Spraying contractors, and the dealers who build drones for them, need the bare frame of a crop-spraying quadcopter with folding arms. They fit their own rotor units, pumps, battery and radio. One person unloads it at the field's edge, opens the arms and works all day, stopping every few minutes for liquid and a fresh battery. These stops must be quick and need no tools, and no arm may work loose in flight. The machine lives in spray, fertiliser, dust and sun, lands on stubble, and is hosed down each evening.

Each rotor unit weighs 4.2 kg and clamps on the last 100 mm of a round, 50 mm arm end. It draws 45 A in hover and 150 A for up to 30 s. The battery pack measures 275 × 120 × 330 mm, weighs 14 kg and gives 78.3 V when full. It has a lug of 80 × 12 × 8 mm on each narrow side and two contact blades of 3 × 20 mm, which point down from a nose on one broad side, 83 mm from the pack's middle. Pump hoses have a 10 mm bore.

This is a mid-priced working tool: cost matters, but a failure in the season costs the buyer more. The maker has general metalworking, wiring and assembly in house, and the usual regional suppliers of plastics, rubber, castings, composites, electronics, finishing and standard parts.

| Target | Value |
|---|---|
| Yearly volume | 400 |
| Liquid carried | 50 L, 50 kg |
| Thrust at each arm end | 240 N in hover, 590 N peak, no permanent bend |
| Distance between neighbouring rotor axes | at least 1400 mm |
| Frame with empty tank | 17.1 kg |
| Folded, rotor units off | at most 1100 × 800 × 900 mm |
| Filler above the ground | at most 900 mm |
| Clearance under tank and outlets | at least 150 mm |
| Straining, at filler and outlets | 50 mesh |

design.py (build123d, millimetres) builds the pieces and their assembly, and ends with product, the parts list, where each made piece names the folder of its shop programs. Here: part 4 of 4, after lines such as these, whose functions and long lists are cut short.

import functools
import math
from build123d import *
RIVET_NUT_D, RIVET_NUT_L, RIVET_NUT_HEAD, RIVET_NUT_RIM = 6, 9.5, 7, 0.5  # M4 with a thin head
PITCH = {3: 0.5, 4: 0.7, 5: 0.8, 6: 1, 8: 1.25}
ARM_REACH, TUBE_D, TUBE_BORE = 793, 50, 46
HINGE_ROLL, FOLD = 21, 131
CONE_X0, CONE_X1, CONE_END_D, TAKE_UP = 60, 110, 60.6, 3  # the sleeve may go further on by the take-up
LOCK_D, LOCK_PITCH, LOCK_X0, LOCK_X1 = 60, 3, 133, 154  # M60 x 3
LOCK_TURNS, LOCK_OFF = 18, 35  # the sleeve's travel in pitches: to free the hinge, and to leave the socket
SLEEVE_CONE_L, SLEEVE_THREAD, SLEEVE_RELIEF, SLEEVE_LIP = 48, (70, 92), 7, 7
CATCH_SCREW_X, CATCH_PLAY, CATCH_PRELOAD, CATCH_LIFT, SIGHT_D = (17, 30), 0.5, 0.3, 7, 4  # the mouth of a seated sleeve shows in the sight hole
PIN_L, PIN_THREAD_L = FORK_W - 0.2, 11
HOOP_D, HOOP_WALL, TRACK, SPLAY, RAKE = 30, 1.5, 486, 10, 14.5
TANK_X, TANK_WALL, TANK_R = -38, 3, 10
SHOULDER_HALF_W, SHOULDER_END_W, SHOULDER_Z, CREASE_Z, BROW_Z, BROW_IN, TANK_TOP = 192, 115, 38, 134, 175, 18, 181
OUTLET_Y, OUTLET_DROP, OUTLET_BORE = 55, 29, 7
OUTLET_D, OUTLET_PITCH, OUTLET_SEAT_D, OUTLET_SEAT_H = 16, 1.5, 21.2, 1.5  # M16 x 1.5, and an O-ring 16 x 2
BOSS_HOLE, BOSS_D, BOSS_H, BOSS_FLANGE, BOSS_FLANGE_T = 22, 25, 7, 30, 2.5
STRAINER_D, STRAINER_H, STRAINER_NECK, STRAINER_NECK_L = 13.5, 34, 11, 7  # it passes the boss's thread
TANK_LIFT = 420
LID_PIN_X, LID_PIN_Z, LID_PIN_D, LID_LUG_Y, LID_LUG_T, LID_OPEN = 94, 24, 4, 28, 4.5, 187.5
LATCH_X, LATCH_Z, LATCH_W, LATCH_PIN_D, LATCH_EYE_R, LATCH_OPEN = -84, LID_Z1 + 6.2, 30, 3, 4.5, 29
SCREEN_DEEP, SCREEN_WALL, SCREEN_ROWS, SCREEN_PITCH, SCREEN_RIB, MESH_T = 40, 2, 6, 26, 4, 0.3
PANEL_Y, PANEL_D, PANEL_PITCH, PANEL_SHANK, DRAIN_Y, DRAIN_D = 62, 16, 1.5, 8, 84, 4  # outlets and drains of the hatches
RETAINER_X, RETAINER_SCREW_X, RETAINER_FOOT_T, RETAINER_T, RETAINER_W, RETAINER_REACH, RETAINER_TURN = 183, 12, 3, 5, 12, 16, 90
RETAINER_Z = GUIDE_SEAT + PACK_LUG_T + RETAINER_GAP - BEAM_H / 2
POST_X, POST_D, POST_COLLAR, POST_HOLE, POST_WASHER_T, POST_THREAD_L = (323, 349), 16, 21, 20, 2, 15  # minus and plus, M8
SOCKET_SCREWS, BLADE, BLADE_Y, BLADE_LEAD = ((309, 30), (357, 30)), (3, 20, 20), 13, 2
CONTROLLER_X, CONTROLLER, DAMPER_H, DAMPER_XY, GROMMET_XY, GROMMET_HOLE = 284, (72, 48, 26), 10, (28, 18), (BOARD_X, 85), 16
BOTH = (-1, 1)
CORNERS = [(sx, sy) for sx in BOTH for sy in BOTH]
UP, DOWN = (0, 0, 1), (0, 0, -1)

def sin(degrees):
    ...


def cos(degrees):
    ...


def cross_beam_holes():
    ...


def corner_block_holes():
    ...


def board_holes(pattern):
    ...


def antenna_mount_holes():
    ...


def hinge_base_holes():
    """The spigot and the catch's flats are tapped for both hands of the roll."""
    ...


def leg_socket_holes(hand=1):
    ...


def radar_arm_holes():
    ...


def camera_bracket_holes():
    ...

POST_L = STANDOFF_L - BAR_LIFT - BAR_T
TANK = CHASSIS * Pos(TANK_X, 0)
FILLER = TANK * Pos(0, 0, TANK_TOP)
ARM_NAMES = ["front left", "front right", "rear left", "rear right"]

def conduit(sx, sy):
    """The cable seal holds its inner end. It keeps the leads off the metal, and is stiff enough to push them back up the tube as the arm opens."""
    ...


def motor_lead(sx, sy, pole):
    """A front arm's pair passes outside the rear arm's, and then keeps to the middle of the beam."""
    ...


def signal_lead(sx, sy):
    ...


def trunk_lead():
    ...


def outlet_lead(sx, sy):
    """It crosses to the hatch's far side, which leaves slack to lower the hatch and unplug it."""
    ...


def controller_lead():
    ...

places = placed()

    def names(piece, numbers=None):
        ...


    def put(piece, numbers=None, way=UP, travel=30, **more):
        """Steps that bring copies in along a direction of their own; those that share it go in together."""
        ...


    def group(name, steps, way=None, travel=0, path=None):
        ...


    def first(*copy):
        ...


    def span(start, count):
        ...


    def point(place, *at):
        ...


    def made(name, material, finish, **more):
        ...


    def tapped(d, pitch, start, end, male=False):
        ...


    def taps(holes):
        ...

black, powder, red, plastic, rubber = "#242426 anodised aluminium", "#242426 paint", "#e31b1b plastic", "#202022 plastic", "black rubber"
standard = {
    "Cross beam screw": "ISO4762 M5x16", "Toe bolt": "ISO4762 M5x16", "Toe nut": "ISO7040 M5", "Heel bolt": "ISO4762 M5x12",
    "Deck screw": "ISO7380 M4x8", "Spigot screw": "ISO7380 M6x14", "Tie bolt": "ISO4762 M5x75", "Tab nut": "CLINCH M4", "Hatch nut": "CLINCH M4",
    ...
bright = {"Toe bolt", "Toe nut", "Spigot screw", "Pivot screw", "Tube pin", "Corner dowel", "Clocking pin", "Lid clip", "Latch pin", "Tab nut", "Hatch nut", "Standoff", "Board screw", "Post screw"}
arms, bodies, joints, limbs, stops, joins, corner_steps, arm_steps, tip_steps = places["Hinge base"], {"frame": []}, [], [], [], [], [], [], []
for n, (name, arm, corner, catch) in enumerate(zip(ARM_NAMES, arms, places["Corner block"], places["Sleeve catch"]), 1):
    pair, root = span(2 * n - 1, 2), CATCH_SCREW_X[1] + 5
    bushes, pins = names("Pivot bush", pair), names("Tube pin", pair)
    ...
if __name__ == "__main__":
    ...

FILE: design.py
    for n, (side, retainer) in enumerate(zip(("left", "right"), places["Retainer base"]), 1):
        unit = [f"Retainer lever-{n}", f"Retainer base-{n}"]
        bodies[f"{side} retainer"] = unit[:1]
        joints += [{"name": f"{side} retainer", "type": "hinge", "on": "frame", "moves": f"{side} retainer", "at": point(retainer, 0, 0, RETAINER_Z), "axis": list(UP),
                    "range": [0, RETAINER_TURN], "holds_by": unit}]
        stops += [{"joint": f"{side} retainer", "at": end, "between": unit} for end in (0, RETAINER_TURN)]
    decks = ("Front top deck-1", "Rear top deck-1")
    joins += [[name, f"Side beam-{1 if place.position.Y < 0 else 2}", "stake"] for name, place in zip(names("Rivet nut"), places["Rivet nut"])]
    # Clinch nuts and standoffs are squeezed in until the sheet flows into their grooves
    joins += [[name, decks[k // 4], "press"] for piece in ("Tab nut", "Standoff") for k, name in enumerate(names(piece))]
    joins += [[name, ("Front bottom deck-1", "Rear bottom deck-1")[k // 4], "press"] for k, name in enumerate(names("Hatch nut"))]
    joins += [[name, deck_name, "glue"] for piece, deck_name in zip(("Front seal", "Rear seal"), decks) for name in names(piece)]
    joins += [[name, "Power board-1", "solder"] for name in names("Motor socket") + names("Signal socket", span(5, 3)) + names("Supply socket", span(2, 2))]
    joins += [[name, "Signal board-1", "solder"] for name in names("Signal socket", span(1, 4)) + names("Supply socket", [1]) + names("Controller socket")]
    joins += [[bar, name, "solder"] for bar in ("Plus bar-1", "Minus bar-1") for name in names("Motor socket")]
    # A motor plug is held by its contacts' springs and a detent
    joins += [[plug_name, socket, how] for kind, how in (("Motor", "press"), ("Signal", "snap"), ("Supply", "snap"), ("Controller", "snap"))
              for plug_name, socket in zip(names(f"{kind} plug"), [*names(f"{kind} socket"), "Flight controller-1"])]
    joins += [[name, other, how] for piece, other, how in (("Post cap", "Power board-1", "press"), ("Antenna grommet", "Front cover-1", "snap"), ("Outlet boss", "Tank-1", "weld"))
              for name in names(piece)]
    joins += [[strainer, elbow, "press"] for strainer, elbow in zip(names("Outlet strainer"), names("Outlet elbow"))]
    joins += [["Grommet-1", decks[0], "snap"], ["Nose window-1", "Front cover-1", "glue"], ["Potting-1", "Power board-1", "glue"],
              ["Socket seal-1", "Battery socket-1", "glue"], ["Tower seal-1", "Battery socket-1", "glue"],
              ["Filler collar-1", "Tank-1", "weld"], ["Screen mesh-1", "Filler screen-1", "weld"],  # hot-plate welds
              ["Filler screen-1", "Filler collar-1", "rests"], ["Lid gasket-1", "Lid-1", "press"], ["Lid pin-1", "Filler collar-1", "press"],
              ["Latch pin-1", "Lid latch-1", "press"], ["Vent valve-1", "Lid-1", "snap"]]

    def gear_steps(n, front_socket, rear_socket):
        feet = [{"put": [foot], "along": f"Landing hoop-{n}"} for foot in names("Foot", span(2 * n - 1, 2))]
        steps = put(front_socket, [1], DOWN, 70) + put(rear_socket, [2], DOWN, 70) + put("Leg bolt", [n, n + 2], travel=45) + put("Leg nut", [n, n + 2])
        return group(f"hoop {n}", first(f"Landing hoop-{n}") + feet + steps, DOWN, 40)

    def brace_steps(n):
        tees, sx = span(2 * n - 1, 2), 2 * n - 3
        radar = put("Radar arm", [1], DOWN, 170) + put("Radar arm", [2], UP, 170) + put("Radar set screw") + put("Radar plate") + put("Radar screw") if n == 1 else []
        return group(f"brace {n}", first(f"Brace-{n}") + radar + put("Brace tee", tees, DOWN) + put("Tee bolt", tees, travel=35) + put("Tee nut", tees),
                     path=[[sx * 110 * sin(RAKE), 0, -110 * cos(RAKE)], [sx * 120, 0, 0]])

    def board_steps(board, signals, supplies, screws, more=()):
        steps = first(f"{board}-1") + put("Signal socket", signals, travel=15) + put("Supply socket", supplies, travel=15) + list(more)
        return group(board.lower(), steps, DOWN, 30) + put("Board screw", screws)

    def outlet_steps(n):
        return group(f"outlet {n}", first(f"Outlet elbow-{n}") + put("Outlet O-ring", [n], travel=15) + put("Outlet strainer", [n], travel=15), DOWN, STRAINER_H + 20)

    def hatch_steps(n, sockets, more=()):
        return group(f"hatch {n}", first(f"Lower cover-{n}") + sockets + put("Panel nut", span(2 * n - 1, 2), travel=10) + list(more), DOWN, 30)

    bar_steps = [*put("Motor socket", travel=15), *put("Plus bar", way=DOWN, travel=10), *put("Minus bar", way=DOWN, travel=10), {"put": ["Potting-1"], "in_place": "poured"}]
    order = [
        *first("Side beam-1"), *put("Cross beam", way=(0, 1, 0)), *put("Side beam", [2], (0, 1, 0)), *put("Cross beam screw", travel=40),
        *put("Rivet nut", travel=15), *put("Edge guard", way=DOWN, travel=10), *put("End trim", way=(1, 0, 0), travel=10),
        *corner_steps, *put("Toe bolt", travel=40), *put("Toe nut", travel=12), *put("Heel bolt", travel=40),
        *put("Hinge base", way=(1, 0, 0), travel=50),
        # The leads go in now, while the corners are open: a cord draws their small plugs through the window and along the beam, and the lead plug goes out through the hinge base.
        *group("front deck", [
            *first(decks[0]), *put("Tab nut", span(1, 4), travel=6), *put("Standoff", span(1, 4), DOWN), *put("Grommet"), *put("Antenna mount"), *put("Mount screw"),
            *group("controller", first("Flight controller-1") + put("Damper", way=DOWN), UP, 30), *put("Damper screw"),
            *board_steps("Signal board", span(1, 4), [1], span(1, 4), put("Controller socket", travel=15)), *put("Controller plug", travel=12), *put("Signal plug", [8], travel=12)], UP, 50),
        *group("rear deck", [
            *first(decks[1]), *put("Tab nut", span(5, 4), travel=6), *put("Standoff", span(5, 4), DOWN),
            *group("socket", first("Battery socket-1") + put("Socket seal", way=DOWN, travel=15) + put("Tower seal"), UP, 30), *put("Socket screw"),
            *board_steps("Power board", span(5, 3), span(2, 2), span(5, 4), bar_steps), *put("Post washer"), *put("Post screw"), *put("Post cap", travel=10)], UP, 60),
        *put("Motor plug", way=(1, 0, 0), travel=15), *put("Signal plug", [1, 2, 5, 6], travel=12), *put("Supply plug", [1, 3], travel=12),
        *[step for k, piece in enumerate(("Front bottom deck", "Rear bottom deck"))
          for step in group(piece.lower(), first(f"{piece}-1") + put("Hatch nut", span(4 * k + 1, 4), travel=6), DOWN, 40)],
        *put("Deck screw"), *put("Spigot screw"),
        *gear_steps(1, "Leg socket", "Mirrored leg socket"), *gear_steps(2, "Mirrored leg socket", "Leg socket"),
        *put("Tie bolt", travel=75), *brace_steps(1), *brace_steps(2), *put("Tee cap"), *put("Cap screw"),
        # Each arm is threaded over its lead plug, and comes off the same way with the leads left in the frame.
        *put("Cable seal", travel=110), *arm_steps, *put("Pivot pin", travel=60), *put("Pivot washer"), *put("Pivot screw"), *tip_steps,
        *[step for n in range(1, 5) for step in group(f"sleeve {n}", first(f"Lock sleeve-{n}") + put("Sleeve ring", [n], travel=10), Plane(arms[n - 1]).x_dir, ARM_REACH - CONE_X0 + 5)],
        *put("Sleeve catch"), *put("Catch screw"), *put("Signal plug", [3, 4, 7], travel=60), *put("Supply plug", [2], travel=60),
        *hatch_steps(1, put("Sensor socket", span(1, 2), travel=15), put("Camera bracket", way=(0, -1, 0)) + put("Camera backing") + put("Camera screw")),
        *hatch_steps(2, put("Sensor socket", [3], travel=15) + put("Pump socket", travel=15)), *put("Hatch screw", travel=70),
        *put("Arm holder", way=(1, 0, 0)), *put("Holder liner", travel=20), *put("Holder bolt", travel=35), *put("Holder nut", travel=10),
        *put("Battery guide"), *put("Guide screw"), *put("Tank stop"), *put("Stop screw"),
        *[{"put": [f"Retainer base-{n}", f"Retainer lever-{n}"], "from": list(UP), "travel": 20} for n in (1, 2)], *put("Retainer screw"),
        *put("Tank seat"), *put("Front seal"), *put("Rear seal"),
        *group("nose", first("Front cover-1") + put("Nose window") + put("Antenna grommet", way=DOWN, travel=10), UP, 110), *put("Rear cover", travel=125), *put("Cover screw", travel=12),
        *group("tank", [
            *first("Tank-1"), *put("Filler collar"), *put("Outlet boss", way=DOWN), *outlet_steps(1), *outlet_steps(2),
            *group("screen", first("Filler screen-1") + put("Screen mesh", way=DOWN), UP, 75),
            *group("lid", first("Lid-1") + put("Vent valve", way=DOWN) + put("Lid gasket", way=DOWN), UP, 30), *put("Lid pin", travel=80), *put("Lid clip", way=(-1, 0, 0), travel=10),
            *put("Lid latch", way=(-1, 0, 0)), {"put": names("Friction ring"), "from": list(UP), "travel": 15}, *put("Latch pin", travel=45)], UP, TANK_LIFT + 60),
    ]

    folds, locks, catches = ([f"{name} {joint}" for name in ARM_NAMES] for joint in ("fold", "lock", "catch"))
    diagonals = (folds[0::3], folds[1:3])  # with rotor units on, opposite arms are folded together, or it may tip on a slope
    retainer = {"bought": "quarter-turn retainer with spring detent, 1 kN", "material": "aluminium 6061-T6", "finish": black}
    panel_thread = [tapped(PANEL_D, PANEL_PITCH, (0, 0, 0), (0, 0, -PANEL_SHANK), male=True)]
    product = {
        "name": "Folding four-arm 50 L spraying drone frame",
        "yearly": 400,
        "pieces": {
            **made("Side beam", "aluminium 6061-T6", black),
            **made("Cross beam", "aluminium 6063-T6", black, threads=taps(cross_beam_holes())),
            **made("Corner block", "aluminium 6061-T6", black, threads=taps(corner_block_holes())),
            **{key: value for name in ("Front top deck", "Rear top deck", "Front bottom deck", "Rear bottom deck") for key, value in made(name, "aluminium 5052-H32", black).items()},
            **made("Hinge base", "aluminium 6061-T6", black, threads=taps(hinge_base_holes())),
            **made("Root socket", "aluminium 6061-T6", black, threads=[tapped(LOCK_D, LOCK_PITCH, (LOCK_X0, 0, 0), (LOCK_X1, 0, 0), male=True)]),
            **made("Lock sleeve", "aluminium 6061-T6", black, threads=[tapped(LOCK_D, LOCK_PITCH, (SLEEVE_THREAD[0], 0, 0), (SLEEVE_THREAD[1], 0, 0))]),
            **made("Pivot pin", "stainless steel 303", "stainless steel", threads=[tapped(5, PITCH[5], (0, 0, -PIN_L), (0, 0, PIN_THREAD_L - PIN_L))]),
            **made("Pivot bush", "phosphor bronze", "bronze"),
            **made("Sleeve catch", "stainless spring steel 301", "blackened steel", flexible=True),
            **made("Plug ring", "foam", rubber),
            **made("Cable seal", "rubber EPDM", rubber),
            **made("Arm holder", "PA6-GF30", plastic),
            **made("Holder liner", "rubber EPDM", rubber),
            **made("Landing hoop", "aluminium 6063-T6", powder),
            **made("Foot", "rubber EPDM", rubber),
            **made("Leg socket", "aluminium A356", powder, threads=taps(leg_socket_holes())),
            **made("Mirrored leg socket", "aluminium A356", powder, threads=taps(leg_socket_holes(-1))),
            **made("Brace", "aluminium 6063-T6", "#4a4a4c anodised aluminium"),
            **made("Brace tee", "PA6-GF30", plastic),
            **made("Tee cap", "PA6-GF30", plastic),
            **made("Radar arm", "aluminium 5052-H32", black, threads=taps(radar_arm_holes())),
            **made("Radar plate", "aluminium 5052-H32", "#7c7c7e anodised aluminium"),
            **made("Camera bracket", "aluminium 5052-H32", black, threads=taps(camera_bracket_holes())),
            **made("Camera backing", "aluminium 5052-H32", black),
            **made("Antenna mount", "aluminium 6061-T6", black, threads=taps(antenna_mount_holes())),
            **made("Battery guide", "PA6", plastic),
            **made("Tank seat", "rubber EPDM", rubber),
            **made("Tank stop", "PA6", plastic),
            **made("Front cover", "ASA", red),
            **made("Rear cover", "ASA", red),
            **made("Lower cover", "ASA", plastic),
            **made("Nose window", "acrylic", "#3a3a3c plastic"),
            **made("Front seal", "foam", rubber),
            **made("Rear seal", "foam", rubber),
            **made("Tower seal", "foam", rubber),
            **made("Socket seal", "foam", rubber),
            **made("Plus bar", "copper", "tin"),
            **made("Minus bar", "copper", "tin"),
            **made("Power board", "FR4", "black plastic"),
            **made("Signal board", "FR4", "black plastic"),
            **made("Tank", "HDPE", "#b4b4b4 plastic"),
            **made("Filler collar", "HDPE", "#b4b4b4 plastic"),
            **made("Filler screen", "PP", "white plastic"),
            **made("Lid", "PP", "#2c2c2e plastic"),
            **made("Lid gasket", "foam", rubber),
            **made("Lid latch", "aluminium 6063-T6", black),
            **{name: {"bought": size, "material": "stainless steel 304", "finish": "stainless steel" if name in bright else "blackened steel"} for name, size in standard.items()},
            "Cover screw": {"bought": "ISO7380 M4x8", "material": "stainless steel 304", "finish": "#e31b1b paint"},
            "Rivet nut": {"bought": "rivet nut M4 with a thin head and a knurled shank, grip to 3 mm", "material": "stainless steel 304", "finish": "stainless steel", "grams": 1, "set": True,
                          "threads": [tapped(4, 0.7, (0, 0, -4), (0, 0, -RIVET_NUT_L))]},
            "Lid pin": {"bought": "hinge pin 4 x 76 with two grooves for E-clips", "material": "stainless steel 304", "finish": "stainless steel", "grams": 7.5},
            "Pivot washer": {"bought": "wide washer ISO 7093 M5", "material": "stainless steel 304", "finish": "stainless steel", "grams": 1.4},
            "Post washer": {"bought": "conical spring washer DIN 6796 M8", "material": "stainless steel 301", "finish": "stainless steel", "grams": 3.1},  # pressed flat
            "Post cap": {"bought": "silicone terminal cap for a 20 mm hole", "material": "silicone", "finish": rubber, "grams": 1.2},
            "Potting": {"bought": "two-part silicone potting compound, 75 ml", "material": "silicone", "finish": "grey rubber", "grams": 78},
            "Retainer base": {**retainer, "grams": 8},
            "Retainer lever": {**retainer, "grams": 5},
            "Outlet O-ring": {"bought": "ORING 16x2", "material": "rubber FKM"},
            "Sleeve ring": {"bought": "ORING 50x2", "material": "rubber EPDM"},
            "Friction ring": {"bought": "ORING 3x1.5", "material": "rubber FKM"},
            "Edge guard": {"bought": "rubber edge guard for 3 mm sheet, 112 long", "material": "rubber EPDM", "finish": rubber, "grams": 1.6},
            "End trim": {"bought": "clip-on rubber edge trim for 3 mm sheet, 34 long", "material": "rubber EPDM", "finish": rubber, "grams": 0.6},
            "Arm tube": {"bought": "roll-wrapped carbon fibre tube 50 x 46 x 679, cross-drilled", "material": "carbon fibre", "finish": "#4c4c4e plastic", "inside": "black plastic", "grams": 320},
            "Lead plug": {"bought": "sealed and keyed rotor unit plug with pull tab, 2 x 150 A peak and 4 signal pins", "material": "PA6", "finish": plastic, "grams": 40},
            "Battery socket": {"bought": "battery blade socket 100 V, 300 A, 600 A for 30 s, with two insulated M8 posts", "material": "PA6-GF30 V0", "finish": "#3a3a3c plastic", "grams": 280,
                               "threads": [tapped(8, PITCH[8], (x, 0, -POST_L), (x, 0, POST_THREAD_L - POST_L)) for x in POST_X]
                               + [tapped(4, PITCH[4], (x, y, 0), (x, y, 11)) for x, y in board_holes(SOCKET_SCREWS)]},
            "Motor socket": {"bought": "sealed and keyed two-pole board connector with 7 mm contacts, 70 A, 150 A peak", "material": "PA6", "finish": "yellow plastic", "grams": 16},
            "Motor plug": {"bought": "sealed and keyed two-pole plug with 7 mm contacts, 70 A, 150 A peak", "material": "PA6", "finish": "yellow plastic", "grams": 16},
            **{f"{kind} {half}": {"bought": f"JST JWPF sealed {what}, {poles} poles, 100 V 3 A", "material": "PA6", "finish": "white plastic", "grams": 1.2}
               for kind, poles in (("Signal", 4), ("Supply", 6), ("Controller", 8)) for half, what in (("socket", "board connector"), ("plug", "plug with latch"))},
            "Sensor socket": {"bought": "M12 panel socket IP67 with cap, A-coded, 4 poles, 4 A", "material": "PA6", "finish": plastic, "grams": 6, "threads": panel_thread},
            "Pump socket": {"bought": "M12 panel socket IP67 with cap, M-coded, 6 poles, 8 A", "material": "PA6", "finish": plastic, "grams": 7, "threads": panel_thread},
            "Panel nut": {"bought": "panel nut M16 x 1.5", "material": "PA6", "finish": plastic, "grams": 0.4, "threads": [tapped(PANEL_D, PANEL_PITCH, (0, 0, 0), (0, 0, 3))]},
            "Flight controller": {"bought": "agricultural flight controller 5 V 3 W, three inertial units, CAN, receiver port, two antenna jacks", "material": "aluminium 6061-T6", "finish": "#3c3e38 paint", "grams": 90,
                                  "threads": [tapped(3, 0.5, (sx * DAMPER_XY[0], sy * DAMPER_XY[1], 0), (sx * DAMPER_XY[0], sy * DAMPER_XY[1], 6)) for sx, sy in CORNERS]},
            "Damper": {"bought": "silicone vibration damper 10 x 10, M3 stud and M3 bush", "material": "silicone", "finish": "blue rubber", "grams": 2,
                       "threads": [tapped(3, 0.5, (0, 0, DAMPER_H), (0, 0, DAMPER_H + 4.5), male=True), tapped(3, 0.5, (0, 0, 0), (0, 0, 5.5))]},
            "Grommet": {"bought": "split rubber grommet 4 x 16 x 2", "material": "rubber EPDM", "finish": rubber, "grams": 1.3},
            "Antenna grommet": {"bought": "blind rubber grommet 10 x 2.5", "material": "rubber EPDM", "finish": rubber, "grams": 0.5},
            "Vent valve": {"bought": "silicone umbrella valve 15 mm", "material": "silicone", "finish": rubber, "grams": 0.3},
            "Screen mesh": {"bought": "woven polypropylene filter mesh, 50 mesh (0.3 mm), cut to size", "material": "PP", "finish": "white plastic", "grams": 2},
            "Outlet boss": {"bought": "spin-weld tank boss M16 x 1.5", "material": "HDPE", "finish": "#b4b4b4 plastic", "grams": 3,
                            "threads": [tapped(OUTLET_D, OUTLET_PITCH, (0, 0, -BOSS_H), (0, 0, TANK_WALL))]},
            "Outlet elbow": {"bought": "swivel hose elbow, M16 x 1.5 male with an O-ring seat, 10 mm tail", "material": "acetal (POM)", "finish": "black plastic", "grams": 11,
                             "threads": [tapped(OUTLET_D, OUTLET_PITCH, (0, 0, TANK_WALL), (0, 0, -BOSS_H - OUTLET_SEAT_H), male=True)]},
            "Outlet strainer": {"bought": "push-in thimble strainer 13.5 x 34, 50 mesh (0.3 mm)", "material": "PP", "finish": "blue plastic", "grams": 2},
        },
        "bodies": {
            **bodies,
            "tank": ["Tank-1", "Filler collar-1", "Filler screen-1", "Screen mesh-1", "Lid pin-1", *names("Lid clip"),
                     *(name for piece in ("boss", "elbow", "strainer", "O-ring") for name in names(f"Outlet {piece}"))],
            "lid": ["Lid-1", "Lid gasket-1", "Vent valve-1"],
            "latch": ["Lid latch-1", "Latch pin-1", *names("Friction ring")]},
        "joins": joins,
        "joints": [
            *joints,
            {"name": "tank lift", "type": "slide", "on": "frame", "moves": "tank", "at": point(TANK, 0, 0), "axis": list(UP), "range": [0, TANK_LIFT], "comes_out": True, "lifts_off": True},
            {"name": "lid", "type": "hinge", "on": "tank", "moves": "lid", "at": point(FILLER, LID_PIN_X, 0, LID_PIN_Z), "axis": [0, 1, 0], "range": [0, LID_OPEN],
             "after": {"latch": LATCH_OPEN}, "holds_by": ["Lid latch-1", "Filler collar-1"]},
            {"name": "latch", "type": "hinge", "on": "lid", "moves": "latch", "at": point(FILLER, LATCH_X, 0, LATCH_Z), "axis": [0, 1, 0], "range": [0, LATCH_OPEN],
             "holds_by": ["Friction ring-1", "Lid-1"]}],
        "limbs": limbs,
        "stops": [
            *stops,
            {"joint": "tank lift", "at": 0, "between": ["Tank-1", "Tank seat-1"]},
            {"joint": "lid", "at": LID_OPEN, "between": ["Lid-1", "Tank-1"]},
            {"joint": "latch", "at": LATCH_OPEN, "between": ["Lid latch-1", "Lid-1"]}],
        # Rails and leads. Pack, rotor units, pumps, sensors and radio are the user's; the pack has its own fuse and protection, its button cuts all power, and the radio disarms the motors.
        #   Pack rail: battery socket, 66.6 V (78.3 V full), 180 A in hover and 600 A for 30 s, through two M8 posts into copper bus bars; no board copper carries it.
        #     Each rotor unit's speed controller: its keyed plug on the bars, two 8 AWG leads (45 A in hover, 150 A peak), the plug in its tube.
        #     Pumps, 300 W: 6.3 A fuse on the power board, then with CAN to the pump socket in the rear hatch. Their module clamps on the rear brace below it.
        #     Signal board: 2 A fuse on the power board, then with CAN by the trunk lead.
        #   12 V rails: a step-down converter of 1 A on each board, with a fuse to each of its outlets.
        #     Each speed controller's logic: a four-core lead (12 V, ground, CAN) from the nearer board to the plug in its tube.
        #     Radar and camera: the two sensor sockets in the front hatch. A rear radar: the one in the rear hatch.
        #   5 V rail: a converter of its own on the signal board, 0.6 A from the pack rail. Flight controller: a four-core lead (5 V, ground, CAN) through the grommet.
        #     Its plug at the board has eight ways, four of them blanked, so it fits neither a 12 V outlet (four) nor the trunk's socket (six).
        #     The radio receiver plugs into the controller's second port, and the antennas' leads reach its jacks through the front cover's blind grommets.
        #   No rail touches the frame. The bays drain, and nothing live in them is bare: bars and posts are potted and capped, boards lacquered, plugs sealed.
        "cables": [*(motor_lead(sx, sy, pole) for sx, sy in CORNERS for pole in BOTH), *(lead(*c) for lead in (signal_lead, conduit, outlet_lead) for c in CORNERS),
                   trunk_lead(), controller_lead()],
        "order": order,
        "drives": [],  # the frame is sold without rotor units and pumps
        "tools": [{"on": "Tank-1", "at": point(TANK, 0, 0, -80), "payload_kg": 50}],
        "carries": [{"on": ["Tank-1"], "newtons": 516}, {"on": names("Battery guide"), "newtons": 137}],  # 50 litres of spray, and the pack
        "show": [
            {"move": {catch: CATCH_LIFT for catch in catches}, "seconds": 0.2},
            {"move": {lock: 360 * LOCK_TURNS for lock in locks}, "seconds": 0.7},
            {"move": {catch: 0 for catch in catches}, "seconds": 0.1},
            *({"move": {fold: FOLD for fold in pair}, "seconds": 0.8} for pair in diagonals),
            {"move": {"tank lift": TANK_LIFT, "left retainer": RETAINER_TURN, "right retainer": RETAINER_TURN}, "seconds": 0.7},
            {"move": {"tank lift": 0, "left retainer": 0, "right retainer": 0}, "seconds": 0.6},
            {"move": {"latch": LATCH_OPEN}, "seconds": 0.2},
            {"move": {"lid": LID_OPEN}, "seconds": 0.5},
            {"move": {"lid": 0}, "seconds": 0.4},
            {"move": {"latch": 0}, "seconds": 0.2},
            *({"move": {fold: 0 for fold in pair}, "seconds": 0.7} for pair in diagonals),
            {"move": {catch: CATCH_LIFT for catch in catches}, "seconds": 0.1},
            {"move": {lock: 0 for lock in locks}, "seconds": 0.6},
            {"move": {catch: 0 for catch in catches}, "seconds": 0.2}],
        "spec": {
            "size": [None, None, 790],
            "grams": 17100,
            "volts": 78.3,
            "loads": [{"on": name, "newtons": 590, "way": list(UP), "at": point(arm, ARM_REACH - 25, 0)} for name, arm in zip(names("Arm tube"), arms)],  # a rotor's peak thrust
            "flows": [{"of": "water", "in": point(TANK, 0, 0, TANK_TOP - 2 * SCREEN_DEEP), "out": point(outlet, 20, 0, -OUTLET_DROP)} for outlet in places["Outlet elbow"]]},
    }
